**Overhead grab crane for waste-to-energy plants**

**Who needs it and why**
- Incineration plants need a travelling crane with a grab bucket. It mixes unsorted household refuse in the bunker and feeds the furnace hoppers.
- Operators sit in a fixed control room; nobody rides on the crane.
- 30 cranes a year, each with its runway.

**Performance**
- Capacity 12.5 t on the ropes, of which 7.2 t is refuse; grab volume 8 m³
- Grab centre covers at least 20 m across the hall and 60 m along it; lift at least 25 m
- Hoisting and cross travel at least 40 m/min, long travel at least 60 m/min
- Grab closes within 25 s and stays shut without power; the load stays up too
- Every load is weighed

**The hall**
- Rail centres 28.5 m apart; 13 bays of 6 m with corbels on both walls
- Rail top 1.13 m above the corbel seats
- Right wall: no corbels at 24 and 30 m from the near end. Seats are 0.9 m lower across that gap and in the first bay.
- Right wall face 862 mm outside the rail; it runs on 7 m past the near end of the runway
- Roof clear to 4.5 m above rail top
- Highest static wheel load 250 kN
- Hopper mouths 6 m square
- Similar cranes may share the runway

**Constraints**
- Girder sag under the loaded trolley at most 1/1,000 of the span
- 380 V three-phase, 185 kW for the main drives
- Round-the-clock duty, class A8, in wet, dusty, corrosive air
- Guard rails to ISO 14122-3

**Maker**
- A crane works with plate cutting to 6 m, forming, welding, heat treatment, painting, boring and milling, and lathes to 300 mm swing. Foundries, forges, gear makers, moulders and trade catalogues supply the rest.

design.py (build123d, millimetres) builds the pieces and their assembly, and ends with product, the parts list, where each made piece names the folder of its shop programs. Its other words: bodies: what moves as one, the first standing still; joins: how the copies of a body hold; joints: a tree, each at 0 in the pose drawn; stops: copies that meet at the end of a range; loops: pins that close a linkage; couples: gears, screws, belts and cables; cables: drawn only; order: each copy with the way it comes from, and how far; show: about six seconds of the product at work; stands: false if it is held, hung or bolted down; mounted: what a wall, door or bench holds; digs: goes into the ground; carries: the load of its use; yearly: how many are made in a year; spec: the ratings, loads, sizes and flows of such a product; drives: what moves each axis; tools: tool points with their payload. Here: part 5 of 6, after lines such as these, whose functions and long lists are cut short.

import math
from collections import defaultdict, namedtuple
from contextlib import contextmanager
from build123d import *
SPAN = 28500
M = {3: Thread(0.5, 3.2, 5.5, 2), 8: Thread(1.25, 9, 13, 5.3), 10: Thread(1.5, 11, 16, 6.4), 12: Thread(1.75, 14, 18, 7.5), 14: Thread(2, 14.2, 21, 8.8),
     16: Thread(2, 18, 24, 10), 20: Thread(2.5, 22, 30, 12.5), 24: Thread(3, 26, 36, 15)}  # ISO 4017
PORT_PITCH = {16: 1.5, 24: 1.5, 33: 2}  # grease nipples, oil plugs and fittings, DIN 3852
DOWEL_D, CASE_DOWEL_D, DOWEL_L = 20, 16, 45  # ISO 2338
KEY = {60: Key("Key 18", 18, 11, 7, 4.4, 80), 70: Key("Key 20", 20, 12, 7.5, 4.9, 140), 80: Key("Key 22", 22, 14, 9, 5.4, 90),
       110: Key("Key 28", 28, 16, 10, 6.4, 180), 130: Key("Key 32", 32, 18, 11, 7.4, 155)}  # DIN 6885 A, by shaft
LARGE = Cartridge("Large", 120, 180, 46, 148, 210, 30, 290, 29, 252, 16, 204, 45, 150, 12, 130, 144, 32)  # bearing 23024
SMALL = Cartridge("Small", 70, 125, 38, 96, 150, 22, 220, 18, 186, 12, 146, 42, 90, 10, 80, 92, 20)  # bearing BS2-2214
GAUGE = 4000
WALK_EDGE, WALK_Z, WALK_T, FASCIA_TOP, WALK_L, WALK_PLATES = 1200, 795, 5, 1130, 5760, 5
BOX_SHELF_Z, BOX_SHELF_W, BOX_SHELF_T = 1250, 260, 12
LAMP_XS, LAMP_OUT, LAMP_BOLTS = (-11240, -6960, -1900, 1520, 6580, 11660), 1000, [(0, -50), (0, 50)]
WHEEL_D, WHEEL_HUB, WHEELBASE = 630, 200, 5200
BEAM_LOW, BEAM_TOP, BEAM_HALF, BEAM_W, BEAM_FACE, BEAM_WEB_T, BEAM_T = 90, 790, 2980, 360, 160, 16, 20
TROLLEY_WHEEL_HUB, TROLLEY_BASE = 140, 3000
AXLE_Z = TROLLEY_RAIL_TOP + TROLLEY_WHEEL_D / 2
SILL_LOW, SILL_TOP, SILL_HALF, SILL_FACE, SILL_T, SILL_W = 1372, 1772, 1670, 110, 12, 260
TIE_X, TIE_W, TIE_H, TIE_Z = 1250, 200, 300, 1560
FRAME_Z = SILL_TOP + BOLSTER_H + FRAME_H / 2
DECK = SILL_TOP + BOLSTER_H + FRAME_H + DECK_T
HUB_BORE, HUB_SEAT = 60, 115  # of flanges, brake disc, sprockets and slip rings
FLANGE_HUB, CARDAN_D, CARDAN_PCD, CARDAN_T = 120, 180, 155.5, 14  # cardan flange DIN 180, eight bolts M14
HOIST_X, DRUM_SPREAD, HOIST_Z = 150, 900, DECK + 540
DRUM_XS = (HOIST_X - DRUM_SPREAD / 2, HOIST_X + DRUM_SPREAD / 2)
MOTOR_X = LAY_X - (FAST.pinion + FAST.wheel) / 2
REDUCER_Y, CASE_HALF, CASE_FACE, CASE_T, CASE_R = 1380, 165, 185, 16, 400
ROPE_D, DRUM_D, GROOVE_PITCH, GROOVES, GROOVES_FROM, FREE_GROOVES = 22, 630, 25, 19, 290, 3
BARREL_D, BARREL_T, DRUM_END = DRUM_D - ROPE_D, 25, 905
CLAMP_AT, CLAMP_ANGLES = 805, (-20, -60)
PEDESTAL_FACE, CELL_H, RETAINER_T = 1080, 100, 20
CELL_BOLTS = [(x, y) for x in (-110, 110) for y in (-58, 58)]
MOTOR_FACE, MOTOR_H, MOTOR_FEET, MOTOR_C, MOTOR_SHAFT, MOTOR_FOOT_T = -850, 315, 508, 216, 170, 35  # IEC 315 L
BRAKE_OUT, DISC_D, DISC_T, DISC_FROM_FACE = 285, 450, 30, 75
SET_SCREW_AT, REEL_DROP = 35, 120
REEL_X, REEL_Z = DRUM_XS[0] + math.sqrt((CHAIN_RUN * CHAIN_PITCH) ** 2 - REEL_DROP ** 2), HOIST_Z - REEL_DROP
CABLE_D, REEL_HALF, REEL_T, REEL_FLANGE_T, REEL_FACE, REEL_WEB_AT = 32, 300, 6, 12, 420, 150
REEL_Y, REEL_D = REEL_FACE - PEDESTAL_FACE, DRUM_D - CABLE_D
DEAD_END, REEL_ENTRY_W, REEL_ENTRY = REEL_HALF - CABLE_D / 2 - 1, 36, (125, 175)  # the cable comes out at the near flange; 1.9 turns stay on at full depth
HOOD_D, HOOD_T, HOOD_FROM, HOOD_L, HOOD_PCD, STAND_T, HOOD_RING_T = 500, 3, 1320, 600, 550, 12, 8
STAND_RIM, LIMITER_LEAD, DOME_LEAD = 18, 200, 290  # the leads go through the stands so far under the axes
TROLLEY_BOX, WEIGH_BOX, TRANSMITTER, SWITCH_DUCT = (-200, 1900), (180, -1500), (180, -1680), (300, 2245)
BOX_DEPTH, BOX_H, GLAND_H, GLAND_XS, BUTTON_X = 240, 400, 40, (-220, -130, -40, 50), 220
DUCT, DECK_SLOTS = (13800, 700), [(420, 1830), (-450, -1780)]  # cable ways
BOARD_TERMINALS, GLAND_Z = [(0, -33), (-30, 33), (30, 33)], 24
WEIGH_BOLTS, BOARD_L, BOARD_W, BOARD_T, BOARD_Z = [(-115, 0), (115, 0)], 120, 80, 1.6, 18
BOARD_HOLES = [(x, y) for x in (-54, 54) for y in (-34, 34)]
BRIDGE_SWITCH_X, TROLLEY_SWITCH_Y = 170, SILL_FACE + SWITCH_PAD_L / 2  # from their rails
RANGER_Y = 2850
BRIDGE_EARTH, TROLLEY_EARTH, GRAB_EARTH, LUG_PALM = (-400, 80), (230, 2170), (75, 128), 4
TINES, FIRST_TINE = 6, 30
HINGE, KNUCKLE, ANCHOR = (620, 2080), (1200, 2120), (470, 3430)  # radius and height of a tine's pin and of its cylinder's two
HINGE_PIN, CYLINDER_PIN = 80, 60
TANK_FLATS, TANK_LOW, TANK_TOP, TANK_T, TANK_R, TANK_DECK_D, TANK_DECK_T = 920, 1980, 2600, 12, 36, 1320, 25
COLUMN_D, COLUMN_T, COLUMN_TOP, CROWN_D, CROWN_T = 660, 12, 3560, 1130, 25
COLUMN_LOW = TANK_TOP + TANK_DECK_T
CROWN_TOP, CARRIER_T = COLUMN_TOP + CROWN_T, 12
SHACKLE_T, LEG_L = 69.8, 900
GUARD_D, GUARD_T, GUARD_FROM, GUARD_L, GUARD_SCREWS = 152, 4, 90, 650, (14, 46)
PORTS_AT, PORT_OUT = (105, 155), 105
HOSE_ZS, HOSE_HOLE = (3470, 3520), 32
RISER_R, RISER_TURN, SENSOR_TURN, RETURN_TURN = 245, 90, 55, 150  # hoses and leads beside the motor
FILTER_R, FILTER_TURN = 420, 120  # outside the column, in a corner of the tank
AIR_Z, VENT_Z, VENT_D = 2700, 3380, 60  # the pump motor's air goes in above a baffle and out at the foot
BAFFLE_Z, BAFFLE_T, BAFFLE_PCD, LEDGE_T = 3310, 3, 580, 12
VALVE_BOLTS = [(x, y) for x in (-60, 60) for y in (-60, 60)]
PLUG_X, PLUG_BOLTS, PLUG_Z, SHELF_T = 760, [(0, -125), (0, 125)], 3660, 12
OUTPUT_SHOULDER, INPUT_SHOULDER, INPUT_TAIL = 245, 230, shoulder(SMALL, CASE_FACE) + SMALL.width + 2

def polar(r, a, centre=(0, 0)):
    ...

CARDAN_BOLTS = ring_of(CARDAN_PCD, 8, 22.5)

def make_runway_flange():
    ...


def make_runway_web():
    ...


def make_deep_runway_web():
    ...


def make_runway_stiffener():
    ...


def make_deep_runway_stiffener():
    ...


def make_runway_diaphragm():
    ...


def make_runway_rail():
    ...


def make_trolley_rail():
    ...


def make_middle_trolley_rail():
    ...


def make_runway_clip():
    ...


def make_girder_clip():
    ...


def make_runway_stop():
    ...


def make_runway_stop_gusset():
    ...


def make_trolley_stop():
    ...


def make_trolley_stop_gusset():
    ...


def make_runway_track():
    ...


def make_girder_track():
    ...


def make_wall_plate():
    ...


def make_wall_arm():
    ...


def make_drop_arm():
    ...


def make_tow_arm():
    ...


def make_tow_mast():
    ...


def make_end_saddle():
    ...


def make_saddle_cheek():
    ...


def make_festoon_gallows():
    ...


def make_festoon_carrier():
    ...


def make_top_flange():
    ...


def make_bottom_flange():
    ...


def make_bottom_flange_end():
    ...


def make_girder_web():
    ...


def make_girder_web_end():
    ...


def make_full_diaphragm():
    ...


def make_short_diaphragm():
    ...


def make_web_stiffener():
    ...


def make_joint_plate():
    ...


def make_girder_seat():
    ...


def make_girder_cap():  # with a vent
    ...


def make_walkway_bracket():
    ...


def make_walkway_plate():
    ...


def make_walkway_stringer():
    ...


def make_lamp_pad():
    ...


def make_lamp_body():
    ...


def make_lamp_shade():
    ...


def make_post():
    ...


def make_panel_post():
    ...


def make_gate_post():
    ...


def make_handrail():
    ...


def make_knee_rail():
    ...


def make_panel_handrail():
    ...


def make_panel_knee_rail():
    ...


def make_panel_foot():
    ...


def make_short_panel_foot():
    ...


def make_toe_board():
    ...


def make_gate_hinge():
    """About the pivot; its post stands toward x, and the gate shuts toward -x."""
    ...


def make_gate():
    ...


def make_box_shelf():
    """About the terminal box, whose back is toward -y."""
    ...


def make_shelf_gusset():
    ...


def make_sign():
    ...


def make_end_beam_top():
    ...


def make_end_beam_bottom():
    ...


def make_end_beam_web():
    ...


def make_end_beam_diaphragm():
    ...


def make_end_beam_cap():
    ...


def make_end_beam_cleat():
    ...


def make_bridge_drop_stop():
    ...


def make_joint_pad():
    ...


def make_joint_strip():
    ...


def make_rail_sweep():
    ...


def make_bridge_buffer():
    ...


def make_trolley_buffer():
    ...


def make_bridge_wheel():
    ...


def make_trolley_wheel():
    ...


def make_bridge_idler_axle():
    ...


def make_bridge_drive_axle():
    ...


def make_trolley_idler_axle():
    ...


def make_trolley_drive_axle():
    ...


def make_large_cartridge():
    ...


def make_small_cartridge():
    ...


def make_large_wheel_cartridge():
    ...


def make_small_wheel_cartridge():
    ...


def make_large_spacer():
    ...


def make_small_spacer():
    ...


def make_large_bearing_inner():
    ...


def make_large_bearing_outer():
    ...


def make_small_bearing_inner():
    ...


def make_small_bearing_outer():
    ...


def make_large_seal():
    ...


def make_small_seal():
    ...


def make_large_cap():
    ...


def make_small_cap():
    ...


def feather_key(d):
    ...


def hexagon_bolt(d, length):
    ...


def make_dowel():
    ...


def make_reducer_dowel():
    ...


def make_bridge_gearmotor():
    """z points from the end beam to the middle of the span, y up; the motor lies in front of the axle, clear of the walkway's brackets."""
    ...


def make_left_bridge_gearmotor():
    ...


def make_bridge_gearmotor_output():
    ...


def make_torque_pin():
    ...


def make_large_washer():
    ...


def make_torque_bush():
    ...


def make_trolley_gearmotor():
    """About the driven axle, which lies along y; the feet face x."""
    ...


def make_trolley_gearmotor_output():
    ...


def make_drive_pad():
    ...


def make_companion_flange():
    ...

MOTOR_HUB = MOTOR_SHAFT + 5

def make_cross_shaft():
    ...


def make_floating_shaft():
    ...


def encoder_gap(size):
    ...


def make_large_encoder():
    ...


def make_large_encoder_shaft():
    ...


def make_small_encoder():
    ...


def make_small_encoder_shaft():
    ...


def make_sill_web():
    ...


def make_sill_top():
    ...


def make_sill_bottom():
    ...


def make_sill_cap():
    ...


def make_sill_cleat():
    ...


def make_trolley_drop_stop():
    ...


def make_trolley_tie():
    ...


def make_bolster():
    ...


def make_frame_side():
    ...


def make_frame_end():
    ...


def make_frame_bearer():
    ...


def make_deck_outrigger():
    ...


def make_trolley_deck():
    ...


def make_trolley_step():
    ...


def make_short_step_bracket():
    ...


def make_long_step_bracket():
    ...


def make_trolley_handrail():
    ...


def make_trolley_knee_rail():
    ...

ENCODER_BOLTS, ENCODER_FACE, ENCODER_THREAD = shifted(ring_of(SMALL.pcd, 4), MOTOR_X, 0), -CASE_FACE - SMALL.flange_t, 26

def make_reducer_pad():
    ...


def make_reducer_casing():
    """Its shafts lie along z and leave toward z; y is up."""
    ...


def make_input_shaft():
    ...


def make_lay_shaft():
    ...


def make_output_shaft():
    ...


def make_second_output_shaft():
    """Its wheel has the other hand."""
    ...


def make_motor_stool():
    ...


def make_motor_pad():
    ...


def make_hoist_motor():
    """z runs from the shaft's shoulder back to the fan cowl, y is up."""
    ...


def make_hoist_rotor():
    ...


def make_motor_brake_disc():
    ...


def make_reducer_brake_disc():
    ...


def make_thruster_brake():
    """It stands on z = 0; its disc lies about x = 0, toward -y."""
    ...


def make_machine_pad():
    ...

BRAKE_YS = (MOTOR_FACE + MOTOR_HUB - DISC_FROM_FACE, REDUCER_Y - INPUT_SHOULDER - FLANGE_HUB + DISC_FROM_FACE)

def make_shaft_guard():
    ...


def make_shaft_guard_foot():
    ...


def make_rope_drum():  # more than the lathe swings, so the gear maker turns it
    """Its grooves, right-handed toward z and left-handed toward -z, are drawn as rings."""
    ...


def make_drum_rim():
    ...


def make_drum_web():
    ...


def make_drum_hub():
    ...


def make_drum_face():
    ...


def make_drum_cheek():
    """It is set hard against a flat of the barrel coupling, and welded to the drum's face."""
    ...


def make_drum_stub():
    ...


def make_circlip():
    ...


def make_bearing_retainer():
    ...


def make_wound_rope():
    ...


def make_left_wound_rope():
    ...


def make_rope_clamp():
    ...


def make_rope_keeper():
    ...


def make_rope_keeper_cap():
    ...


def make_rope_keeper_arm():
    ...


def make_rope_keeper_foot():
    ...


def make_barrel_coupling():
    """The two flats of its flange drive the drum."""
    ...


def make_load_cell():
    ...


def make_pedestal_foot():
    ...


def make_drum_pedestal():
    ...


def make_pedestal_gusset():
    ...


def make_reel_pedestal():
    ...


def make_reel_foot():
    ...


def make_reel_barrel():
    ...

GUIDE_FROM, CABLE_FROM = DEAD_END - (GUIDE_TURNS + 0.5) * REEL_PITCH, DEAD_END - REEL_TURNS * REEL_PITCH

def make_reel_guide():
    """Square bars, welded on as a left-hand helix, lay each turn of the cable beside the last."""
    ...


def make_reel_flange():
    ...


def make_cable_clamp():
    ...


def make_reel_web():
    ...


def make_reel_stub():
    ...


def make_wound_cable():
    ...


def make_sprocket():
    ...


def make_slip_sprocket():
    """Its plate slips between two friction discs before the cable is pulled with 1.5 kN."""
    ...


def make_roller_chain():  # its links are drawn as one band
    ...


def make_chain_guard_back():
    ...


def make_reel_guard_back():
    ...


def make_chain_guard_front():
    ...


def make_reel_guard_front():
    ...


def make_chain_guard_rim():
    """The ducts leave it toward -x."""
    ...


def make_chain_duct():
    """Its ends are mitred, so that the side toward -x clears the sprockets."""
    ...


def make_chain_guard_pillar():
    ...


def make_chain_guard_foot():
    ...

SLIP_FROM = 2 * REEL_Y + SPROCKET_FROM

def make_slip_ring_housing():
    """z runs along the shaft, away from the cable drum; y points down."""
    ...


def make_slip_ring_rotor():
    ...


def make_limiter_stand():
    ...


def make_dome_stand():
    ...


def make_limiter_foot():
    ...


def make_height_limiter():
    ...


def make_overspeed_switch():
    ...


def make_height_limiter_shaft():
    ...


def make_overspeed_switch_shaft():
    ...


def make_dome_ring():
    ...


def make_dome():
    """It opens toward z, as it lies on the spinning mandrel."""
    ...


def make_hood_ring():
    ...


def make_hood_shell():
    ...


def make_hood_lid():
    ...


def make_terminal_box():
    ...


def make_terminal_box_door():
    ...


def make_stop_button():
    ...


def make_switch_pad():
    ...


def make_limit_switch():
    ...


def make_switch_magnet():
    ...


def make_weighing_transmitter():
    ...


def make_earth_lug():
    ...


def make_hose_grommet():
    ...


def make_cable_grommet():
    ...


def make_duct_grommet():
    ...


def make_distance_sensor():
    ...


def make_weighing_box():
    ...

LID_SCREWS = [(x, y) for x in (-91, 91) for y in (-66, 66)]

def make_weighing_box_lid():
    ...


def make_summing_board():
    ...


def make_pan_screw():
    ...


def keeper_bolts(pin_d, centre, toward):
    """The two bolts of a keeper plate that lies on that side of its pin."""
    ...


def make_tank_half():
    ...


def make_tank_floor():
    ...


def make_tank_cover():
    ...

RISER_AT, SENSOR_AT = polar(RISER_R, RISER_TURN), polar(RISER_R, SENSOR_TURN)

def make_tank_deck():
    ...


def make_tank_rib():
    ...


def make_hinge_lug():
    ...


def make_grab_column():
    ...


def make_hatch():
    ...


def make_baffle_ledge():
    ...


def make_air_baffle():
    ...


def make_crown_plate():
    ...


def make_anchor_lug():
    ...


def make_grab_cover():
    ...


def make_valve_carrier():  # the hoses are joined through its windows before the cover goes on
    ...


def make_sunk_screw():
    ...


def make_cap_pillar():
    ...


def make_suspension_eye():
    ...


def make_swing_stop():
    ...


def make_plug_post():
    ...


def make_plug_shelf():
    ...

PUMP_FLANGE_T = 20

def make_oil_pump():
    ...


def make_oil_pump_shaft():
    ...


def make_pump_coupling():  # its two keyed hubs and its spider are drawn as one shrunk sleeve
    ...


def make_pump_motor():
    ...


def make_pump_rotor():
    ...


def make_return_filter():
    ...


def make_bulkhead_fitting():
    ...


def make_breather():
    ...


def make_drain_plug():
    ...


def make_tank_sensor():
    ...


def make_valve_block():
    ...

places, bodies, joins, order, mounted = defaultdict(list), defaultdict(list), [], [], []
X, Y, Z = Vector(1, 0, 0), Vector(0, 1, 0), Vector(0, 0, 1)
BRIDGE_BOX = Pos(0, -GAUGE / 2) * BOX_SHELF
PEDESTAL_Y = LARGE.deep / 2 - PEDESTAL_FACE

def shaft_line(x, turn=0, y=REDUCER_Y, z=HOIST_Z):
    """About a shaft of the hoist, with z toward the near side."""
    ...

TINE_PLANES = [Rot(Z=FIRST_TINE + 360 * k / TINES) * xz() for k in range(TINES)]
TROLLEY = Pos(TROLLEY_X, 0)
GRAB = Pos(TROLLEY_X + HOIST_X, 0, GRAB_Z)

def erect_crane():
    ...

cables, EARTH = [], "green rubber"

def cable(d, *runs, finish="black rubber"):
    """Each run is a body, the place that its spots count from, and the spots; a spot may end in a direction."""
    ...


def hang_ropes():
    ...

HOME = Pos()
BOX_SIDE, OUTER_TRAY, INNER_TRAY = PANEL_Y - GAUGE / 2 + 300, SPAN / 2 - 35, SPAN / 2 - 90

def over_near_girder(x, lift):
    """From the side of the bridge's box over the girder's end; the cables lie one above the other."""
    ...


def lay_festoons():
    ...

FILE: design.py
def wire_bridge():
    def through_girder(dx, dz, lift):
        x, z = DUCT[0] + dx, DUCT[1] + dz
        return [*over_near_girder(INNER_TRAY - 50, lift), (x + 100, 620 - GAUGE / 2 - dz, z + 330, -Z), (x, 350 - GAUGE / 2, z, -Y), (x, -GAUGE / 2 - 260, z, -Y)]

    def outside(lane):
        """From the back of the box along the outer side of the end beam."""
        y, z = BOX_SIDE - 100 - lane, BOX_SHELF_Z + 50
        return [(0, y, z, X), (250, y, z - 250, -Z), (250, y + 250, 700 - lane, Y), (250, -600, 700 - lane, Y)]

    motor_x, motor_y, motor_z = SPAN / 2 - 635, -WHEELBASE / 2 - 390, WHEEL_D / 2 + 70
    run_y, run_z, lamp_y = -GAUGE / 2 - 340, WALK_Z - 130, -GAUGE / 2 - LAMP_OUT
    cable(18, ("bridge", HOME, *through_girder(25, 15, 150), (motor_x + 40, motor_y + 200, run_z, -Y), (motor_x, motor_y, motor_z, -Z)))
    cable(18, ("bridge", HOME, *through_girder(-25, -10, 180), (DUCT[0] - 120, run_y, run_z, -X), (120 - motor_x, run_y, run_z, -X),
               (-motor_x, run_y - 120, run_z, -Y), (-motor_x, motor_y + 200, run_z, -Y), (-motor_x, motor_y, motor_z, -Z)))
    spots = [*through_girder(5, -30, 210), (DUCT[0] - 120, run_y - 40, run_z - 20, -X), (LAMP_XS[-1] + 1000, run_y - 40, run_z - 20, -X)]
    for x in LAMP_XS[::-1]:
        cable(12, ("bridge", HOME, *spots, (x + 140, run_y - 40, run_z - 20, -X), (x + 20, run_y - 160, run_z - 30, -Y), (x + 20, lamp_y + 110, WALK_Z - 170, -Y)))
        spots = [(x - 20, lamp_y + 110, WALK_Z - 170, Y), (x - 20, run_y - 160, run_z - 30, Y), (x - 140, run_y - 40, run_z - 20, -X)]
    beam = Pos(SPAN / 2, 0)
    cable(9, ("bridge", beam, *outside(40), (230, -300, 200), (BRIDGE_SWITCH_X, -35, 20, Y)))
    x, y = BRIDGE_EARTH
    cable(8, ("bridge", BRIDGE_BOX, (-300, y, 20, -X), (x + 42, y, 7, -X)), finish=EARTH)
    cable(9, ("bridge", beam, *outside(0), (250, GAUGE / 2 + 350, 700, Y), (180, RANGER_Y, BEAM_TOP + 80, -X), (35, RANGER_Y, BEAM_TOP + 80, -X)))
    cable(9, ("bridge", beam, *outside(20), (250, GAUGE / 2 + 350, 680, Y), (250, WHEELBASE / 2, WHEEL_D / 2 + 40, -Z)))


def wire_trolley():
    box_x, box_y = TROLLEY_BOX
    low, (rear_x, rear_y), (front_x, front_y) = SILL_TOP + 130, *DECK_SLOTS

    def down(lane):
        y, z = rear_y + lane / 4, DECK + 230 + lane
        return [(box_x + 300, y, z, X), (rear_x + lane, y, DECK + 20, -Z), (rear_x + lane, y, low + 180, -Z)]

    def forward(lane):
        return [*down(lane), (rear_x + lane, rear_y - 250, low, -Y), (rear_x + lane, -800, low, -Y), (front_x + lane, front_y + 250, low, -Y),
                (front_x + lane, front_y, low + 250, Z), (front_x + lane, front_y, DECK + 40, Z)]

    def lead(d, *spots):
        cable(d, ("trolley", TROLLEY, *spots))

    thruster_x, weigh_x, weigh_y = MOTOR_X - BRAKE_OUT - 150, *WEIGH_BOX
    for d, lane, x, y in ((44, -30, MOTOR_X + 385, MOTOR_FACE - 420), (8, 8, MOTOR_X + 425, MOTOR_FACE - 300)):  # the motor, and its thermistors
        lead(d, *forward(lane), (x, front_y + 40, HOIST_Z, Z), (x, front_y + 280, HOIST_Z + 400, Y), (MOTOR_X + 170, y, HOIST_Z + 400, -X))
    lead(12, *forward(-165), (front_x - 200, front_y - 70, DECK + 220), (front_x - 260, front_y - 80, HOIST_Z + 150), (MOTOR_X + 300, MOTOR_FACE - 1010, HOIST_Z + 360, -X),
         (MOTOR_X + 60, MOTOR_FACE - 1010, HOIST_Z + 360, -X))  # fan
    lead(14, *forward(-90), (front_x - 220, front_y, DECK + 130, -X), (thruster_x + 200, front_y, DECK + 40, -X), (thruster_x + 60, front_y + 150, DECK + 40, Y),
         (thruster_x + 60, BRAKE_YS[0] - 450, DECK + 40, Y), (thruster_x, BRAKE_YS[0] - 85, DECK + 230, Y))
    for x, lane, drop, by in ((DRUM_XS[0], 55, DOME_LEAD, -30), (DRUM_XS[1], 30, LIMITER_LEAD, 0)):  # overspeed switch and height limiter
        z, side = HOIST_Z - drop, math.copysign(1, x - by)
        lead(10, *forward(lane), (front_x + 200, front_y + 40, DECK + 160 - lane, X), (by, -HOOD_FROM - 30, DECK + 130, Y), (x - side * 90, -1272, z, X * side),
             (x, -HOOD_FROM, z, -Y), (x, -HOOD_FROM - 80, z, -Y), (x, -HOOD_FROM - 200, HOIST_Z - 90, Z))
    lead(7, *forward(80), (front_x + 160, front_y - 10, DECK + 80, X), (weigh_x - 80, front_y - 20, DECK + 50, X), (weigh_x, TRANSMITTER[1] - 35, DECK + 40, Y))
    lead(7, (weigh_x, TRANSMITTER[1] + 35, DECK + GLAND_Z, Y), (weigh_x, weigh_y - 65, DECK + GLAND_Z, Y), (weigh_x, weigh_y + BOARD_TERMINALS[0][1] - 4, DECK + BOARD_Z + 6, Y))
    for x, (u, v), side in zip(DRUM_XS, BOARD_TERMINALS[1:], (1, -1)):
        lead(7, (x + side * 145, PEDESTAL_Y, DECK + 90, X * side), (x + side * 280, PEDESTAL_Y, DECK + 80, X * side), (weigh_x + u, weigh_y + 160, DECK + GLAND_Z, -Y),
             (weigh_x + u, weigh_y + 65, DECK + GLAND_Z, -Y), (weigh_x + u, weigh_y + v + 4, DECK + BOARD_Z + 6, -Y))
    lead(18, *down(-130), (rear_x - 400, 1500, low - 60), (-1000, 1000, AXLE_Z - 180), (-1400, 850, AXLE_Z - 260, -X),
         (-TROLLEY_BASE / 2 - 195, 620, AXLE_Z - 270, -Y), (-TROLLEY_BASE / 2 - 195, 380, AXLE_Z - 270, -Y))
    switch_y = GAUGE / 2 + TROLLEY_SWITCH_Y
    lead(9, (box_x + 300, box_y + 100, DECK + 160, X), (SWITCH_DUCT[0], 2150, DECK + 90, Y), (*SWITCH_DUCT, DECK + 10, -Z), (*SWITCH_DUCT, AXLE_Z + 150, -Z),
         (35, switch_y, AXLE_Z - 40, -X))
    cable(8, ("trolley", TROLLEY, (box_x + 300, box_y + 105, DECK + 20, X), (box_x + 345, box_y + 190, DECK + 12, Y), (TROLLEY_EARTH[0] - 42, TROLLEY_EARTH[1], DECK + 7, X)),
          finish=EARTH)
    lead(9, *down(140), (TIE_X - 300, 1810, AXLE_Z - 130, X), (TIE_X + 160, 1810, AXLE_Z - 130, X), (TROLLEY_BASE / 2, 1810, AXLE_Z - 40, Z))
    lead(9, *down(110), (rear_x + 110, rear_y - 250, low + 60, -Y), (HOIST_X + 140, 1100, low + 70, -Y), (HOIST_X + 140, 970, low + 200, Z),
         (HOIST_X + 35, 970, FRAME_Z, -X))
    lead(14, (box_x - 250, box_y - 120, DECK + 60, -Y), (box_x - 330, box_y - 190, DECK + 40, -X), (thruster_x + 280, box_y - 190, DECK + 40, -X),
         (thruster_x + 130, 1560, DECK + 60, -Y), (thruster_x, BRAKE_YS[1] + 85, DECK + 230, -Y))
    lead(9, (box_x - 250, box_y - 120, DECK + 320, -Y), (box_x - 330, box_y - 190, DECK + 320, -X), (MOTOR_X + 150, box_y - 220, DECK + 340, -X),
         (MOTOR_X, REDUCER_Y + CASE_FACE + 80, HOIST_Z - 40, Z))
    lead(CABLE_D, (box_x + 300, box_y + 70, DECK + 60, X), (REEL_X - 300, box_y + 70, DECK + 30, X), (REEL_X - 60, box_y - 170, DECK + 30, -Y),
         (REEL_X - 60, 900, DECK + 30, -Y), (REEL_X, SLIP_FROM + 420, REEL_Z, -Y))
    cable(CABLE_D, ("cable drum", TROLLEY * shaft_line(REEL_X, 0, REEL_Y, REEL_Z), (0, 0, REEL_Y - SLIP_FROM - HUB_SEAT, Z), (0, 0, 15 - REEL_WEB_AT, Z),
                    (*polar(170, 45), REEL_WEB_AT, Z), (*polar(215, 80), DEAD_END - 15), (*polar(265, REEL_ENTRY[0]), DEAD_END), (-DRUM_D / 2, 0, DEAD_END, -Y)))


def pipe_grab():
    def lead(d, *spots, place=HOME):
        cable(d, ("grab head", GRAB * place, *spots))

    plug, inside = PLUG_X - 30, COLUMN_D / 2 - COLUMN_T
    cable(CABLE_D, ("trolley", TROLLEY, (REEL_X - DRUM_D / 2, REEL_Y - CABLE_FROM, REEL_Z, -Z)),
          ("grab head", GRAB, (plug, 0, PLUG_Z + 380, -Z)))
    lead(24, (plug, 0, PLUG_Z, -Z), (plug, 0, PLUG_Z - 80, -Z), (plug - 200, 0, VENT_Z - 8, -X), (inside + 20, 0, VENT_Z - 8, -X), (235, 0, BAFFLE_Z - 15, -Z),
         (235, 0, COLUMN_LOW + PUMP_FLANGE_T + 480, -Z))
    lead(10, (plug - 22, 0, PLUG_Z, -Z), (plug - 22, 0, PLUG_Z - 80, -Z), (plug - 200, 0, VENT_Z + 16, -X), (45, 0, VENT_Z + 16, -X))
    lead(8, (45, 28, VENT_Z + 16, X), (SENSOR_AT[0], SENSOR_AT[1] - 80, VENT_Z + 16, Y), (*SENSOR_AT, BAFFLE_Z + 10, -Z), (*SENSOR_AT, COLUMN_LOW + 110, -Z))
    x, y = GRAB_EARTH
    cable(8, ("grab head", GRAB * Pos(PLUG_X, 0, PLUG_Z), (120, y - 70, 30, X), (160, y - 35, 18, Y), (x + 42, y, 7, -X)), finish=EARTH)
    # Oil goes from the pump by a steel pipe and the bulkhead to the valve block, by two hoses to each cylinder, and back through the filter
    cable(28, ("grab head", GRAB, (0, 125, COLUMN_LOW - 325, Y), (*RISER_AT, COLUMN_LOW - 205, Z), (*RISER_AT, COLUMN_LOW - 50, Z)), finish="steel")
    lead(28, (*RISER_AT, COLUMN_LOW + 40, Z), (0, RISER_R + 10, BAFFLE_Z, Z), (0, RISER_R + 15, CROWN_TOP - 180, Z), (0, 165, CROWN_TOP - 80, -Y))
    cable(32, ("grab head", GRAB * Rot(Z=RETURN_TURN), (165, 0, CROWN_TOP - 60, X), (RISER_R + 22, 0, CROWN_TOP - 165, -Z), (RISER_R + 5, 0, BAFFLE_Z - 20, -Z)),
          ("grab head", GRAB * Rot(Z=FILTER_TURN), (215, 0, AIR_Z + 250, -Z), (215, 0, AIR_Z + 105, -Z), (inside, 0, AIR_Z, X), (FILTER_R - 55, 0, AIR_Z, X)))
    down = (Vector(KNUCKLE) - Vector(ANCHOR)).normalized()
    for k, plane in enumerate(TINE_PLANES):
        for z, way in zip(HOSE_ZS, PORTS_AT):
            port = Vector(ANCHOR) + down * way
            cable(18, ("grab head", GRAB * Rot(Z=360 * k / TINES), (150, 0, z, X), (COLUMN_D / 2 + 40, 0, z, X), (400 + way, 20, z - 70)),
                  (f"cylinder {k + 1}", GRAB * plane, (port.X, port.Y, PORT_OUT, -Z)))


erect_crane()
hang_ropes()
lay_festoons()
wire_bridge()
wire_trolley()
pipe_grab()

# ---- What each piece is made of, or what it is bought as
# The 42CrMo4 is bought quenched and tempered
S355, S235, ALLOY = "structural steel S355", "mild steel S235", "alloy steel 42CrMo4"
RED, ORANGE_RED, GREEN, YELLOW = "#c8352a paint", "#d2452c paint", "#55866a paint", "#eeb02c paint"
MAROON, PLUM, BLUE, TEAL = "#6b3a4a paint", "#42303f paint", "#1f568f paint", "#55808f paint"
DARK, SLATE, GREY = "#33343a paint", "#666c68 paint", "#b9bcbe paint"
MADE = [
    (S355, GREEN, "Runway flange, Runway web, Runway stiffener, Deep runway web, Deep runway stiffener, Runway diaphragm, Runway stop, Runway stop gusset"),
    (S355, RED, "Top flange, Bottom flange, Bottom flange end, Girder web, Girder web end, Full diaphragm, Short diaphragm, Joint plate, Girder seat, Girder cap, "
                "Trolley stop, Trolley stop gusset, End beam top, End beam bottom, End beam web, End beam diaphragm, End beam cap, End beam cleat, Joint pad, Rail sweep, Torque pin, "
                "Joint strip, Bridge drop stop, Trolley drop stop, Sill cleat, "
                "Sill web, Sill top, Sill bottom, Sill cap, Trolley tie, Bolster, Frame side, Frame end, Frame bearer, Trolley deck, Drive pad, Reducer pad, "
                "Machine pad, Motor stool, Motor pad, Pedestal foot, Drum pedestal, Pedestal gusset, Reel pedestal, Reel foot"),
    (S235, RED, "Web stiffener, Walkway bracket, Walkway plate, Lamp pad, Sign, Wall plate, Wall arm, Drop arm, Tow arm, Tow mast, End saddle, Festoon gallows, "
                "Trolley step, Rope keeper, Rope keeper cap, Rope keeper arm, Rope keeper foot, Short step bracket, Long step bracket, Saddle cheek, Switch pad, "
                "Walkway stringer, Deck outrigger, Panel foot, Short panel foot, Toe board, Box shelf, Shelf gusset"),
    (S235, GREY, "Chain duct, Limiter stand"),
    (S235, SLATE, "Chain guard rim, Chain guard front, Chain guard back, Chain guard pillar, Chain guard foot, Reel guard front, Reel guard back"),
    (S355, SLATE, "Reel flange"),
    (S235, MAROON, "Dome stand, Dome ring"),
    ("steel DC01", PLUM, "Dome"),
    (S235, DARK, "Shaft guard, Shaft guard foot, Reel guide"),
    (S235, YELLOW, "Post, Panel post, Gate post, Handrail, Knee rail, Trolley handrail, Trolley knee rail, Panel handrail, Panel knee rail"),
    (S355, MAROON, "Drum rim, Drum web, Drum hub, Drum face, Drum cheek"),
    (S355, DARK, "Large cartridge, Small cartridge, Large wheel cartridge, Small wheel cartridge, Bearing retainer, "
                 "Reel barrel, Reel web, Reel stub, Limiter foot"),
    (S235, TEAL, "Hood ring, Hood shell, Hood lid"),
    (S355, ORANGE_RED, "Tank half, Tank floor, Tank deck, Tank rib, Hinge lug, Grab column, Crown plate, Anchor lug, Grab cover, Cap pillar, Suspension eye, Swing stop, Crossbeam, "
                       "Plug post, Plug shelf, Tine shell, Tine back, Tine cheek, Tine roof, Tine rib, Hinge boss, Keeper plate, Rod guard, Hatch, "
                       "Tank cover, Valve carrier, Baffle ledge, Air baffle"),
    ("steel DC01", ORANGE_RED, "Grab cap"),
    ("wear steel 450 HB", ORANGE_RED, "Tine tip"),
    (ALLOY, "steel", "Bridge idler axle, Bridge drive axle, Trolley idler axle, Trolley drive axle, Trolley wheel, Drum stub, "
                     "Hinge pin, Cylinder pin, Swing pin"),
    ("steel C45", "steel", "Large spacer, Small spacer, Companion flange"),
    ("phosphor bronze", "bronze", "Hinge bush, Eye bush, Swing bush"),
    ("FR4", "green plastic", "Summing board"),
]


def thread(male, d, start, end, pitch=None):
    return {"male": male, "d": d, "pitch": pitch or M[d].pitch, "from": list(start), "to": list(end)}


def bought(name, finish, kg, *threads, **more):
    return {"bought": name, "finish": finish, "material": "steel", "grams": round(kg * 1000), **({"threads": list(threads)} if threads else {}), **more}


def flange_threads(face):
    return [thread(False, 14, (x, y, face), (x, y, face - 20)) for x, y in CARDAN_BOLTS]


PLUG_THREAD = thread(True, 24, (0, 0, 0), (0, 0, -12), PORT_PITCH[24])
SET_SCREW_THREAD = thread(False, 10, (0, 55, SET_SCREW_AT), (0, HUB_BORE / 2, SET_SCREW_AT))
LAMP = "high-bay lamp 220 V 250 W IP65"
BRIDGE_DRIVE = "shaft-mounted helical geared motor 380 V 7.5 kW 1450 rpm, ratio 41, with disc brake"
TROLLEY_DRIVE = "helical geared motor 380 V 7.5 kW 1450 rpm, ratio 23, two shaft ends, with disc brake"
HOIST_MOTOR = "inverter crane motor YZP 315L 380 V 132 kW 990 rpm IP55 with forced fan 380 V 370 W and thermistors"
PUMP_MOTOR = "three-phase motor 200L B5 380 V 30 kW 1470 rpm"
PUMP = "axial piston pump 71 cm3, 20 MPa, with power limiter, bell housing and strainer"
CYLINDER = "hydraulic cylinder 110/70 x 570, 20 MPa, with pilot-operated check valve"
SLIP_RINGS = "slip ring unit 4 x 80 A and 8 x 16 A, 500 V"
LIMITER = "geared limit switch with multiturn absolute encoder 24 V and flexible coupling"
OVERSPEED = "overspeed switch 24 V, trips at 30 rpm, with step-up gear and flexible coupling"
BOX = "stainless terminal box 600 x 400 x 240 IP65 with terminals and glands"
GATE = "self-closing safety gate 850 with weld-on spring hinge, ISO 14122-3"
REDUCER = "helical crane reducer for twin drums, hardened and ground teeth, ratio 39.75, 2 x 32 kN m, with oil, sight glass and breather"
ROPE = "galvanised wire rope 22, 6x36 with steel core, as wound"
BOUGHT = {
    "Runway rail": bought("crane rail QU80, 9.75 m", "steel", 621),
    "Trolley rail": bought("crane rail A65 DIN 536, 9.59 m", "steel", 413),
    "Middle trolley rail": bought("crane rail A65 DIN 536, 8.4 m", "steel", 362),
    "Runway clip": bought("weldable rail clip for QU80", GREEN, 1.5),
    "Girder clip": bought("weldable rail clip for A65", RED, 1.2),
    "Runway track": bought("rolled I-beam 14 as festoon track, 12 m", RED, 203),
    "Girder track": bought("rolled I-beam 14 as festoon track, 9.3 m", RED, 157),
    "Festoon carrier": bought("festoon cable trolley for I-beam 14, saddle 280", DARK, 16),
    "Lamp body": bought(LAMP, GREY, 5, material="aluminium"),
    "Lamp shade": bought(LAMP, "white plastic", 2, material="glass"),
    "Gate hinge": bought(GATE, YELLOW, 3),
    "Gate": bought(GATE, YELLOW, 5),
    "Bridge buffer": bought("polyurethane crane buffer 315 x 315 on a steel plate", "black rubber", 26),
    "Trolley buffer": bought("polyurethane crane buffer 125 x 118 on a steel plate", "black rubber", 4),
    "Bridge wheel": bought("forged double-flanged crane wheel 630 x 160, 42CrMo, hardened tread", DARK, 235),  # more than the lathe swings
    "Bridge gearmotor": bought(BRIDGE_DRIVE, RED, 242),
    "Left bridge gearmotor": bought(BRIDGE_DRIVE, RED, 242),
    "Bridge gearmotor output": bought(BRIDGE_DRIVE, "steel", 8),
    "Large washer": bought("large washer ISO 7093 M16", "zinc steel", 0.041),

    "Torque bush": bought("rubber-metal bush 40 x 70 x 80", "black rubber", 0.7),
    "Trolley gearmotor": bought(TROLLEY_DRIVE, BLUE, 195),
    "Trolley gearmotor output": bought(TROLLEY_DRIVE, "steel", 15),
    "Cross shaft": bought("cardan shaft with flanges DIN 180, 1460 long", DARK, 38),
    "Floating shaft": bought("cardan shaft with flanges DIN 180, 1705 long", DARK, 42),
    "Reducer casing": bought(REDUCER, BLUE, 1050, *[thread(False, SMALL.bolt, (x, y, ENCODER_FACE), (x, y, ENCODER_FACE + ENCODER_THREAD)) for x, y in ENCODER_BOLTS]),
    "Input shaft": bought(REDUCER, "steel", 18, thread(False, 12, (0, 0, -INPUT_TAIL), (0, 0, 24 - INPUT_TAIL))),
    "Lay shaft": bought(REDUCER, "steel", 150),
    "Output shaft": bought(REDUCER, "steel", 620),
    "Second output shaft": bought(REDUCER, "steel", 620),
    "Hoist motor": bought(HOIST_MOTOR, BLUE, 830),
    "Hoist rotor": bought(HOIST_MOTOR, "steel", 340),
    "Motor brake disc": bought("flanged hub with brake disc 450 x 30, bore 80", "steel", 50, *flange_threads(MOTOR_HUB)),
    "Reducer brake disc": bought("flanged hub with brake disc 450 x 30, bore 60", "steel", 46, *flange_threads(FLANGE_HUB)),
    "Thruster brake": bought("spring-applied disc brake YP 450, 1800 N m, with thruster 380 V 330 W", MAROON, 105),
    "Rope drum": bought("rope drum shell 608 x 25 x 1810, S355, turned from rolled 40 mm plate, with right- and left-hand grooves for rope 22", MAROON, 691,
                        *[thread(False, 20, (*polar(BARREL_D / 2, a), end * CLAMP_AT), (*polar(BARREL_D / 2 - BARREL_T, a), end * CLAMP_AT))
                          for end in (-1, 1) for a in CLAMP_ANGLES]),
    "Wound rope": bought(f"left-lay {ROPE}", "zinc steel", 64),
    "Left wound rope": bought(f"right-lay {ROPE}", "zinc steel", 64),
    "Circlip": bought("circlip DIN 471 120 x 4", "blackened steel", 0.09, material="spring steel", flexible=True),
    "Rope clamp": bought("drum rope clamp for rope 22", "zinc steel", 1),
    "Barrel coupling": bought("barrel coupling for rope drums, flange 510 with driving flats, bore 110, 61 kN m", DARK, 110),
    "Load cell": bought("bearing-support load cell 10 t, 2 mV/V, 10 V", "stainless steel", 28,
                        *[thread(False, 20, (x, y, CELL_H), (x, y, CELL_H - 30)) for x, y in CELL_BOLTS]),
    "Wound cable": bought("reeling cable 4 x 16 + 8 x 1.5, as wound", "black rubber", 52),
    "Cable clamp": bought("clamp block for cable 32", "black plastic", 0.13, material="PA6"),
    "Sprocket": bought("sprocket 16B-1, 44 teeth, bore 60", "blackened steel", 16, SET_SCREW_THREAD),
    "Slip sprocket": bought("sprocket 16B-1, 44 teeth, on a friction torque limiter set to 450 N m, bore 60", "blackened steel", 19, SET_SCREW_THREAD),
    "Roller chain": bought("roller chain 16B-1, 178 links", "blackened steel", 9),
    "Slip ring housing": bought(SLIP_RINGS, GREY, 18),
    "Slip ring rotor": bought(SLIP_RINGS, "brass", 9, thread(False, 10, (0, -45, SET_SCREW_AT), (0, -HUB_BORE / 2, SET_SCREW_AT))),
    "Height limiter": bought(LIMITER, GREY, 9),
    "Height limiter shaft": bought(LIMITER, "steel", 0.3, thread(True, 12, (0, 0, 0), (0, 0, -18))),
    "Overspeed switch": bought(OVERSPEED, GREY, 7),
    "Overspeed switch shaft": bought(OVERSPEED, "steel", 0.3, thread(True, 12, (0, 0, 0), (0, 0, -18))),
    "Terminal box": bought(BOX, RED, 22, thread(False, 22, (BUTTON_X, 0, BOX_H), (BUTTON_X, 0, BOX_H - 15), 1.5)),
    "Terminal box door": bought(BOX, RED, 4),
    "Stop button": bought("emergency stop button 22 mm, two break contacts, 24 V", "red plastic", 0.1, thread(True, 22, (0, 0, 0), (0, 0, -20), 1.5)),
    "Limit switch": bought("bistable magnetic limit switch, two stages, reach 50, 24 V", YELLOW, 0.8),
    "Switch magnet": bought("actuating magnet in a flanged case", DARK, 1),
    "Earth lug": bought("cable lug 25 mm2, M10", "copper", 0.04, material="copper"),
    "Hose grommet": bought("rubber edge sleeve for hole 32", "black rubber", 0.01, material="rubber NBR"),
    "Cable grommet": bought("rubber edge sleeve for hole 60", "black rubber", 0.02, material="rubber NBR"),
    "Duct grommet": bought("rubber edge sleeve for hole 110", "black rubber", 0.04, material="rubber NBR"),
    "Distance sensor": bought("radar distance sensor 24 V", GREY, 1.5),
    "Weighing box": bought("die-cast enclosure 200 x 150 x 70 IP66", GREY, 1.1,
                           *[thread(False, 3, (x, y, BOARD_Z), (x, y, BOARD_Z - 9)) for x, y in BOARD_HOLES],
                           *[thread(False, 3, (x, y, 70), (x, y, 60)) for x, y in LID_SCREWS], material="aluminium"),
    "Weighing box lid": bought("clear lid with gasket for enclosure 200 x 150", "clear", 0.11, material="PC"),
    "Weighing transmitter": bought("load cell transmitter 24 V, 10 V 120 mA excitation, 4-20 mA output, IP66", GREY, 0.5),
    "Pan screw": {"bought": "ISO7045 M3x8"},
    "Sunk screw": {"bought": "ISO10642 M12x35"},
    "Dowel": {"bought": f"ISO2338 {DOWEL_D}x{DOWEL_L}"},
    "Reducer dowel": {"bought": f"ISO2338 {CASE_DOWEL_D}x{DOWEL_L}"},
    "Grease nipple": bought("button-head grease nipple DIN 3404 M16 x 1.5", "zinc steel", 0.04, thread(True, 16, (0, 0, 0), (0, 0, -8), PORT_PITCH[16])),
    "Hinge seal": bought("grease-purging wiper seal 80 x 90 x 4", "black rubber", 0.004, material="rubber NBR"),
    "Eye seal": bought("grease-purging wiper seal 60 x 68 x 4", "black rubber", 0.003, material="rubber NBR"),
    "Chain leg": bought("chain leg 22 x 66 grade 80 with eye and wedge socket for rope 22", "zinc steel", 26,
                        *[thread(False, 12, (x, y, SHACKLE_T / 2), (x, y, -SHACKLE_T / 2)) for x, y in keeper_bolts(CYLINDER_PIN, (0, 0), 270)]),
    "Grab plug box": bought("keyed plug and socket 380 V 80 A in a guard, with cable grip", ORANGE_RED, 16),
    "Oil pump": bought(PUMP, DARK, 48),
    "Oil pump shaft": bought(PUMP, "steel", 10),
    "Pump coupling": bought("flexible jaw coupling size 55, bores 55 and 32", DARK, 7),
    "Pump motor": bought(PUMP_MOTOR, BLUE, 175),
    "Pump rotor": bought(PUMP_MOTOR, "steel", 65),
    "Return filter": bought("flanged tank-top return filter 185 l/min with gasket", GREY, 3),
    "Bulkhead fitting": bought("hydraulic bulkhead fitting M33 x 2 with seal, 25 MPa", "zinc steel", 0.5, thread(True, 33, (0, 0, 0), (0, 0, -TANK_DECK_T), PORT_PITCH[33])),
    "Breather": bought("filler breather M24 x 1.5 with seal", "zinc steel", 0.3, PLUG_THREAD),
    "Drain plug": bought("magnetic drain plug M24 x 1.5 with seal", "zinc steel", 0.15, PLUG_THREAD),
    "Tank sensor": bought("oil temperature, level and tilt sensor 24 V, M24 x 1.5", GREY, 0.7, PLUG_THREAD),
    "Valve block": bought("valve block with 4/3 solenoid valve 24 V, relief valve and pressure switches", "steel", 60,
                          *[thread(False, 12, (x, y, 0), (x, y, -26)) for x, y in VALVE_BOLTS]),
    "Cylinder barrel": bought(CYLINDER, ORANGE_RED, 42),
    "Cylinder rod": bought(CYLINDER, "chrome", 35,
                           *[thread(False, 10, (side * 72, 0, GUARD_FROM + z), (side * 52, 0, GUARD_FROM + z)) for side in (-1, 1) for z in GUARD_SCREWS]),
}
for size, number, kg in ((LARGE, "23024-2CS", 4.2), (SMALL, "BS2-2214-2CS", 1.8)):
    for half in ("inner", "outer"):
        BOUGHT[f"{size.name} bearing {half}"] = bought(f"sealed spherical roller bearing {number}, {size.bore} x {size.od} x {size.width}", "steel", kg / 2)
    BOUGHT[f"{size.name} cap"] = bought(f"sealing cap {size.seal} x {size.seal_w}", "black rubber", kg / 25, material="rubber NBR")
for size, kg, duty in ((LARGE, 0.14, "multiturn absolute encoder"), (SMALL, 0.053, "incremental encoder")):
    BOUGHT[f"{size.name} seal"] = bought(f"lip seal {size.bore} x {size.seal} x {size.seal_w}", "black rubber", kg, material="rubber NBR")
    BOUGHT[f"{size.name} encoder"] = bought(f"{duty} 24 V with coupling, on bell {size.flange}", GREY, 2.5)
    BOUGHT[f"{size.name} encoder shaft"] = bought(f"{duty} 24 V with coupling, on bell {size.flange}", "steel", 0.2,
                                                  thread(True, 12, (0, 0, -encoder_gap(size)), (0, 0, -encoder_gap(size) - 18)))
for key in KEY.values():
    BOUGHT[key.name] = bought(f"parallel key DIN 6885 A {key.w} x {key.h} x {key.length}", "steel", key.w * key.h * key.length * 7.6e-6)
BOUGHT.update({name: {"bought": "ISO4017 " + name.split()[1]} for name in places if name.startswith("Bolt")})


def copies(name, piece):
    return [place * piece for place in places[name]]


if __name__ == "__main__":
    assembly = Compound(children=[
        *copies("Runway flange", make_runway_flange()),  # Runway flange
        *copies("Runway web", make_runway_web()),  # Runway web
        *copies("Runway stiffener", make_runway_stiffener()),  # Runway stiffener
        *copies("Deep runway web", make_deep_runway_web()),  # Deep runway web
        *copies("Deep runway stiffener", make_deep_runway_stiffener()),  # Deep runway stiffener
        *copies("Runway diaphragm", make_runway_diaphragm()),  # Runway diaphragm
        *copies("Runway rail", make_runway_rail()),  # Runway rail
        *copies("Runway clip", make_runway_clip()),  # Runway clip
        *copies("Runway stop", make_runway_stop()),  # Runway stop
        *copies("Runway stop gusset", make_runway_stop_gusset()),  # Runway stop gusset
        *copies("Switch pad", make_switch_pad()),  # Switch pad
        *copies("Switch magnet", make_switch_magnet()),  # Switch magnet
        *copies("Bolt M10x20", hexagon_bolt(10, 20)),  # Bolt M10x20
        *copies("Wall plate", make_wall_plate()),  # Wall plate
        *copies("Wall arm", make_wall_arm()),  # Wall arm
        *copies("Runway track", make_runway_track()),  # Runway track
        *copies("Drop arm", make_drop_arm()),  # Drop arm
        *copies("Saddle cheek", make_saddle_cheek()),  # Saddle cheek
        *copies("End saddle", make_end_saddle()),  # End saddle
        *copies("Terminal box", make_terminal_box()),  # Terminal box
        *copies("Terminal box door", make_terminal_box_door()),  # Terminal box door
        *copies("Stop button", make_stop_button()),  # Stop button
        *copies("Festoon carrier", make_festoon_carrier()),  # Festoon carrier
        *copies("End beam top", make_end_beam_top()),  # End beam top
        *copies("End beam diaphragm", make_end_beam_diaphragm()),  # End beam diaphragm
        *copies("End beam web", make_end_beam_web()),  # End beam web
        *copies("End beam bottom", make_end_beam_bottom()),  # End beam bottom
        *copies("Bridge drop stop", make_bridge_drop_stop()),  # Bridge drop stop
        *copies("Joint pad", make_joint_pad()),  # Joint pad
        *copies("Torque pin", make_torque_pin()),  # Torque pin
        *copies("End beam cleat", make_end_beam_cleat()),  # End beam cleat
        *copies("Bridge wheel", make_bridge_wheel()),  # Bridge wheel
        *copies("Bridge drive axle", make_bridge_drive_axle()),  # Bridge drive axle
        *copies("Key 32", feather_key(130)),  # Key 32
        *copies("Large spacer", make_large_spacer()),  # Large spacer
        *copies("Large wheel cartridge", make_large_wheel_cartridge()),  # Large wheel cartridge
        *copies("Large bearing outer", make_large_bearing_outer()),  # Large bearing outer
        *copies("Large bearing inner", make_large_bearing_inner()),  # Large bearing inner
        *copies("Large seal", make_large_seal()),  # Large seal
        *copies("Large cap", make_large_cap()),  # Large cap
        *copies("Bolt M16x45", hexagon_bolt(16, 45)),  # Bolt M16x45
        *copies("Bridge idler axle", make_bridge_idler_axle()),  # Bridge idler axle
        *copies("Key 20", feather_key(70)),  # Key 20
        *copies("Left bridge gearmotor", make_left_bridge_gearmotor()),  # Left bridge gearmotor
        *copies("Bridge gearmotor output", make_bridge_gearmotor_output()),  # Bridge gearmotor output
        *copies("Torque bush", make_torque_bush()),  # Torque bush
        *copies("Bolt M20x60", hexagon_bolt(20, 60)),  # Bolt M20x60
        *copies("Large washer", make_large_washer()),  # Large washer
        *copies("Bolt M16x30", hexagon_bolt(16, 30)),  # Bolt M16x30
        *copies("End beam cap", make_end_beam_cap()),  # End beam cap
        *copies("Bolt M16x40", hexagon_bolt(16, 40)),  # Bolt M16x40
        *copies("Bridge buffer", make_bridge_buffer()),  # Bridge buffer
        *copies("Rail sweep", make_rail_sweep()),  # Rail sweep
        *copies("Bolt M20x30", hexagon_bolt(20, 30)),  # Bolt M20x30
        *copies("Tow mast", make_tow_mast()),  # Tow mast
        *copies("Large encoder", make_large_encoder()),  # Large encoder
        *copies("Large encoder shaft", make_large_encoder_shaft()),  # Large encoder shaft
        *copies("Bolt M16x50", hexagon_bolt(16, 50)),  # Bolt M16x50
        *copies("Bridge gearmotor", make_bridge_gearmotor()),  # Bridge gearmotor
        *copies("Limit switch", make_limit_switch()),  # Limit switch
        *copies("Distance sensor", make_distance_sensor()),  # Distance sensor
        *copies("Top flange", make_top_flange()),  # Top flange
        *copies("Full diaphragm", make_full_diaphragm()),  # Full diaphragm
        *copies("Short diaphragm", make_short_diaphragm()),  # Short diaphragm
        *copies("Web stiffener", make_web_stiffener()),  # Web stiffener
        *copies("Girder web end", make_girder_web_end()),  # Girder web end
        *copies("Girder web", make_girder_web()),  # Girder web
        *copies("Bottom flange", make_bottom_flange()),  # Bottom flange
        *copies("Bottom flange end", make_bottom_flange_end()),  # Bottom flange end
        *copies("Joint plate", make_joint_plate()),  # Joint plate
        *copies("Joint strip", make_joint_strip()),  # Joint strip
        *copies("Girder seat", make_girder_seat()),  # Girder seat
        *copies("Girder cap", make_girder_cap()),  # Girder cap
        *copies("Trolley stop", make_trolley_stop()),  # Trolley stop
        *copies("Trolley stop gusset", make_trolley_stop_gusset()),  # Trolley stop gusset
        *copies("Trolley rail", make_trolley_rail()),  # Trolley rail
        *copies("Middle trolley rail", make_middle_trolley_rail()),  # Middle trolley rail
        *copies("Girder clip", make_girder_clip()),  # Girder clip
        *copies("Duct grommet", make_duct_grommet()),  # Duct grommet
        *copies("Festoon gallows", make_festoon_gallows()),  # Festoon gallows
        *copies("Girder track", make_girder_track()),  # Girder track
        *copies("Dowel", make_dowel()),  # Dowel
        *copies("Bolt M24x65", hexagon_bolt(24, 65)),  # Bolt M24x65
        *copies("Walkway bracket", make_walkway_bracket()),  # Walkway bracket
        *copies("Walkway stringer", make_walkway_stringer()),  # Walkway stringer
        *copies("Walkway plate", make_walkway_plate()),  # Walkway plate
        *copies("Lamp pad", make_lamp_pad()),  # Lamp pad
        *copies("Post", make_post()),  # Post
        *copies("Panel post", make_panel_post()),  # Panel post
        *copies("Gate post", make_gate_post()),  # Gate post
        *copies("Handrail", make_handrail()),  # Handrail
        *copies("Knee rail", make_knee_rail()),  # Knee rail
        *copies("Sign", make_sign()),  # Sign
        *copies("Short panel foot", make_short_panel_foot()),  # Short panel foot
        *copies("Toe board", make_toe_board()),  # Toe board
        *copies("Panel knee rail", make_panel_knee_rail()),  # Panel knee rail
        *copies("Panel handrail", make_panel_handrail()),  # Panel handrail
        *copies("Box shelf", make_box_shelf()),  # Box shelf
        *copies("Shelf gusset", make_shelf_gusset()),  # Shelf gusset
        *copies("Gate hinge", make_gate_hinge()),  # Gate hinge
        *copies("Gate", make_gate()),  # Gate
        *copies("Earth lug", make_earth_lug()),  # Earth lug
        *copies("Bolt M10x16", hexagon_bolt(10, 16)),  # Bolt M10x16
        *copies("Lamp body", make_lamp_body()),  # Lamp body
        *copies("Lamp shade", make_lamp_shade()),  # Lamp shade
        *copies("Sill top", make_sill_top()),  # Sill top
        *copies("Sill web", make_sill_web()),  # Sill web
        *copies("Sill bottom", make_sill_bottom()),  # Sill bottom
        *copies("Trolley drop stop", make_trolley_drop_stop()),  # Trolley drop stop
        *copies("Sill cleat", make_sill_cleat()),  # Sill cleat
        *copies("Trolley tie", make_trolley_tie()),  # Trolley tie
        *copies("Drive pad", make_drive_pad()),  # Drive pad
        *copies("Short step bracket", make_short_step_bracket()),  # Short step bracket
        *copies("Trolley step", make_trolley_step()),  # Trolley step
        *copies("Long step bracket", make_long_step_bracket()),  # Long step bracket
        *copies("Bolster", make_bolster()),  # Bolster
        *copies("Frame side", make_frame_side()),  # Frame side
        *copies("Frame end", make_frame_end()),  # Frame end
        *copies("Frame bearer", make_frame_bearer()),  # Frame bearer
        *copies("Tow arm", make_tow_arm()),  # Tow arm
        *copies("Deck outrigger", make_deck_outrigger()),  # Deck outrigger
        *copies("Trolley deck", make_trolley_deck()),  # Trolley deck
        *copies("Reducer pad", make_reducer_pad()),  # Reducer pad
        *copies("Reducer casing", make_reducer_casing()),  # Reducer casing
        *copies("Reducer dowel", make_reducer_dowel()),  # Reducer dowel
        *copies("Machine pad", make_machine_pad()),  # Machine pad
        *copies("Motor stool", make_motor_stool()),  # Motor stool
        *copies("Motor pad", make_motor_pad()),  # Motor pad
        *copies("Trolley wheel", make_trolley_wheel()),  # Trolley wheel
        *copies("Trolley drive axle", make_trolley_drive_axle()),  # Trolley drive axle
        *copies("Key 22", feather_key(80)),  # Key 22
        *copies("Small spacer", make_small_spacer()),  # Small spacer
        *copies("Small wheel cartridge", make_small_wheel_cartridge()),  # Small wheel cartridge
        *copies("Small bearing outer", make_small_bearing_outer()),  # Small bearing outer
        *copies("Small bearing inner", make_small_bearing_inner()),  # Small bearing inner
        *copies("Small seal", make_small_seal()),  # Small seal
        *copies("Small cap", make_small_cap()),  # Small cap
        *copies("Bolt M12x30", hexagon_bolt(12, 30)),  # Bolt M12x30
        *copies("Key 18", feather_key(60)),  # Key 18
        *copies("Companion flange", make_companion_flange()),  # Companion flange
        *copies("Trolley idler axle", make_trolley_idler_axle()),  # Trolley idler axle
        *copies("Sill cap", make_sill_cap()),  # Sill cap
        *copies("Trolley buffer", make_trolley_buffer()),  # Trolley buffer
        *copies("Bolt M12x25", hexagon_bolt(12, 25)),  # Bolt M12x25
        *copies("Small encoder", make_small_encoder()),  # Small encoder
        *copies("Small encoder shaft", make_small_encoder_shaft()),  # Small encoder shaft
        *copies("Bolt M12x35", hexagon_bolt(12, 35)),  # Bolt M12x35
        *copies("Trolley gearmotor", make_trolley_gearmotor()),  # Trolley gearmotor
        *copies("Trolley gearmotor output", make_trolley_gearmotor_output()),  # Trolley gearmotor output
        *copies("Cross shaft", make_cross_shaft()),  # Cross shaft
        *copies("Bolt M14x30", hexagon_bolt(14, 30)),  # Bolt M14x30
        *copies("Output shaft", make_output_shaft()),  # Output shaft
        *copies("Second output shaft", make_second_output_shaft()),  # Second output shaft
        *copies("Large cartridge", make_large_cartridge()),  # Large cartridge
        *copies("Key 28", feather_key(110)),  # Key 28
        *copies("Lay shaft", make_lay_shaft()),  # Lay shaft
        *copies("Input shaft", make_input_shaft()),  # Input shaft
        *copies("Small cartridge", make_small_cartridge()),  # Small cartridge
        *copies("Reducer brake disc", make_reducer_brake_disc()),  # Reducer brake disc
        *copies("Bolt M20x45", hexagon_bolt(20, 45)),  # Bolt M20x45
        *copies("Drum stub", make_drum_stub()),  # Drum stub
        *copies("Barrel coupling", make_barrel_coupling()),  # Barrel coupling
        *copies("Wound rope", make_wound_rope()),  # Wound rope
        *copies("Left wound rope", make_left_wound_rope()),  # Left wound rope
        *copies("Rope clamp", make_rope_clamp()),  # Rope clamp
        *copies("Pedestal foot", make_pedestal_foot()),  # Pedestal foot
        *copies("Drum pedestal", make_drum_pedestal()),  # Drum pedestal
        *copies("Pedestal gusset", make_pedestal_gusset()),  # Pedestal gusset
        *copies("Load cell", make_load_cell()),  # Load cell
        *copies("Bearing retainer", make_bearing_retainer()),  # Bearing retainer
        *copies("Circlip", make_circlip()),  # Circlip
        *copies("Bolt M16x80", hexagon_bolt(16, 80)),  # Bolt M16x80
        *copies("Rope drum", make_rope_drum()),  # Rope drum
        *copies("Drum rim", make_drum_rim()),  # Drum rim
        *copies("Drum web", make_drum_web()),  # Drum web
        *copies("Drum hub", make_drum_hub()),  # Drum hub
        *copies("Drum face", make_drum_face()),  # Drum face
        *copies("Drum cheek", make_drum_cheek()),  # Drum cheek
        *copies("Reel barrel", make_reel_barrel()),  # Reel barrel
        *copies("Reel guide", make_reel_guide()),  # Reel guide
        *copies("Reel web", make_reel_web()),  # Reel web
        *copies("Reel stub", make_reel_stub()),  # Reel stub
        *copies("Reel flange", make_reel_flange()),  # Reel flange
        *copies("Reel foot", make_reel_foot()),  # Reel foot
        *copies("Reel pedestal", make_reel_pedestal()),  # Reel pedestal
        *copies("Wound cable", make_wound_cable()),  # Wound cable
        *copies("Cable clamp", make_cable_clamp()),  # Cable clamp
        *copies("Bolt M10x40", hexagon_bolt(10, 40)),  # Bolt M10x40
        *copies("Slip ring housing", make_slip_ring_housing()),  # Slip ring housing
        *copies("Slip ring rotor", make_slip_ring_rotor()),  # Slip ring rotor
        *copies("Sprocket", make_sprocket()),  # Sprocket
        *copies("Bolt M10x30", hexagon_bolt(10, 30)),  # Bolt M10x30
        *copies("Slip sprocket", make_slip_sprocket()),  # Slip sprocket
        *copies("Roller chain", make_roller_chain()),  # Roller chain
        *copies("Chain guard rim", make_chain_guard_rim()),  # Chain guard rim
        *copies("Chain guard front", make_chain_guard_front()),  # Chain guard front
        *copies("Chain guard back", make_chain_guard_back()),  # Chain guard back
        *copies("Chain guard foot", make_chain_guard_foot()),  # Chain guard foot
        *copies("Reel guard back", make_reel_guard_back()),  # Reel guard back
        *copies("Reel guard front", make_reel_guard_front()),  # Reel guard front
        *copies("Chain duct", make_chain_duct()),  # Chain duct
        *copies("Chain guard pillar", make_chain_guard_pillar()),  # Chain guard pillar
        *copies("Rope keeper foot", make_rope_keeper_foot()),  # Rope keeper foot
        *copies("Rope keeper arm", make_rope_keeper_arm()),  # Rope keeper arm
        *copies("Rope keeper", make_rope_keeper()),  # Rope keeper
        *copies("Rope keeper cap", make_rope_keeper_cap()),  # Rope keeper cap
        *copies("Limiter foot", make_limiter_foot()),  # Limiter foot
        *copies("Limiter stand", make_limiter_stand()),  # Limiter stand
        *copies("Hose grommet", make_hose_grommet()),  # Hose grommet
        *copies("Height limiter", make_height_limiter()),  # Height limiter
        *copies("Height limiter shaft", make_height_limiter_shaft()),  # Height limiter shaft
        *copies("Hood ring", make_hood_ring()),  # Hood ring
        *copies("Hood shell", make_hood_shell()),  # Hood shell
        *copies("Hood lid", make_hood_lid()),  # Hood lid
        *copies("Dome stand", make_dome_stand()),  # Dome stand
        *copies("Overspeed switch", make_overspeed_switch()),  # Overspeed switch
        *copies("Overspeed switch shaft", make_overspeed_switch_shaft()),  # Overspeed switch shaft
        *copies("Dome ring", make_dome_ring()),  # Dome ring
        *copies("Dome", make_dome()),  # Dome
        *copies("Hoist motor", make_hoist_motor()),  # Hoist motor
        *copies("Hoist rotor", make_hoist_rotor()),  # Hoist rotor
        *copies("Bolt M24x60", hexagon_bolt(24, 60)),  # Bolt M24x60
        *copies("Motor brake disc", make_motor_brake_disc()),  # Motor brake disc
        *copies("Floating shaft", make_floating_shaft()),  # Floating shaft
        *copies("Thruster brake", make_thruster_brake()),  # Thruster brake
        *copies("Shaft guard", make_shaft_guard()),  # Shaft guard
        *copies("Shaft guard foot", make_shaft_guard_foot()),  # Shaft guard foot
        *copies("Trolley handrail", make_trolley_handrail()),  # Trolley handrail
        *copies("Trolley knee rail", make_trolley_knee_rail()),  # Trolley knee rail
        *copies("Panel foot", make_panel_foot()),  # Panel foot
        *copies("Weighing transmitter", make_weighing_transmitter()),  # Weighing transmitter
        *copies("Weighing box", make_weighing_box()),  # Weighing box
        *copies("Summing board", make_summing_board()),  # Summing board
        *copies("Pan screw", make_pan_screw()),  # Pan screw
        *copies("Weighing box lid", make_weighing_box_lid()),  # Weighing box lid
        *copies("Tank floor", make_tank_floor()),  # Tank floor
        *copies("Tank half", make_tank_half()),  # Tank half
        *copies("Tank deck", make_tank_deck()),  # Tank deck
        *copies("Tank rib", make_tank_rib()),  # Tank rib
        *copies("Grab column", make_grab_column()),  # Grab column
        *copies("Baffle ledge", make_baffle_ledge()),  # Baffle ledge
        *copies("Crown plate", make_crown_plate()),  # Crown plate
        *copies("Hinge lug", make_hinge_lug()),  # Hinge lug
        *copies("Anchor lug", make_anchor_lug()),  # Anchor lug
        *copies("Plug post", make_plug_post()),  # Plug post
        *copies("Plug shelf", make_plug_shelf()),  # Plug shelf
        *copies("Return filter", make_return_filter()),  # Return filter
        *copies("Bulkhead fitting", make_bulkhead_fitting()),  # Bulkhead fitting
        *copies("Breather", make_breather()),  # Breather
        *copies("Drain plug", make_drain_plug()),  # Drain plug
        *copies("Tank sensor", make_tank_sensor()),  # Tank sensor
        *copies("Oil pump", make_oil_pump()),  # Oil pump
        *copies("Oil pump shaft", make_oil_pump_shaft()),  # Oil pump shaft
        *copies("Pump motor", make_pump_motor()),  # Pump motor
        *copies("Pump rotor", make_pump_rotor()),  # Pump rotor
        *copies("Pump coupling", make_pump_coupling()),  # Pump coupling
        *copies("Bolt M16x60", hexagon_bolt(16, 60)),  # Bolt M16x60
        *copies("Tank cover", make_tank_cover()),  # Tank cover
        *copies("Air baffle", make_air_baffle()),  # Air baffle
        *copies("Cable grommet", make_cable_grommet()),  # Cable grommet
        *copies("Hatch", make_hatch()),  # Hatch
        *copies("Valve carrier", make_valve_carrier()),  # Valve carrier
        *copies("Valve block", make_valve_block()),  # Valve block
        *copies("Sunk screw", make_sunk_screw()),  # Sunk screw
        *copies("Grab cover", make_grab_cover()),  # Grab cover
        *copies("Swing stop", make_swing_stop()),  # Swing stop
        *copies("Suspension eye", make_suspension_eye()),  # Suspension eye
        *copies("Cap pillar", make_cap_pillar()),  # Cap pillar
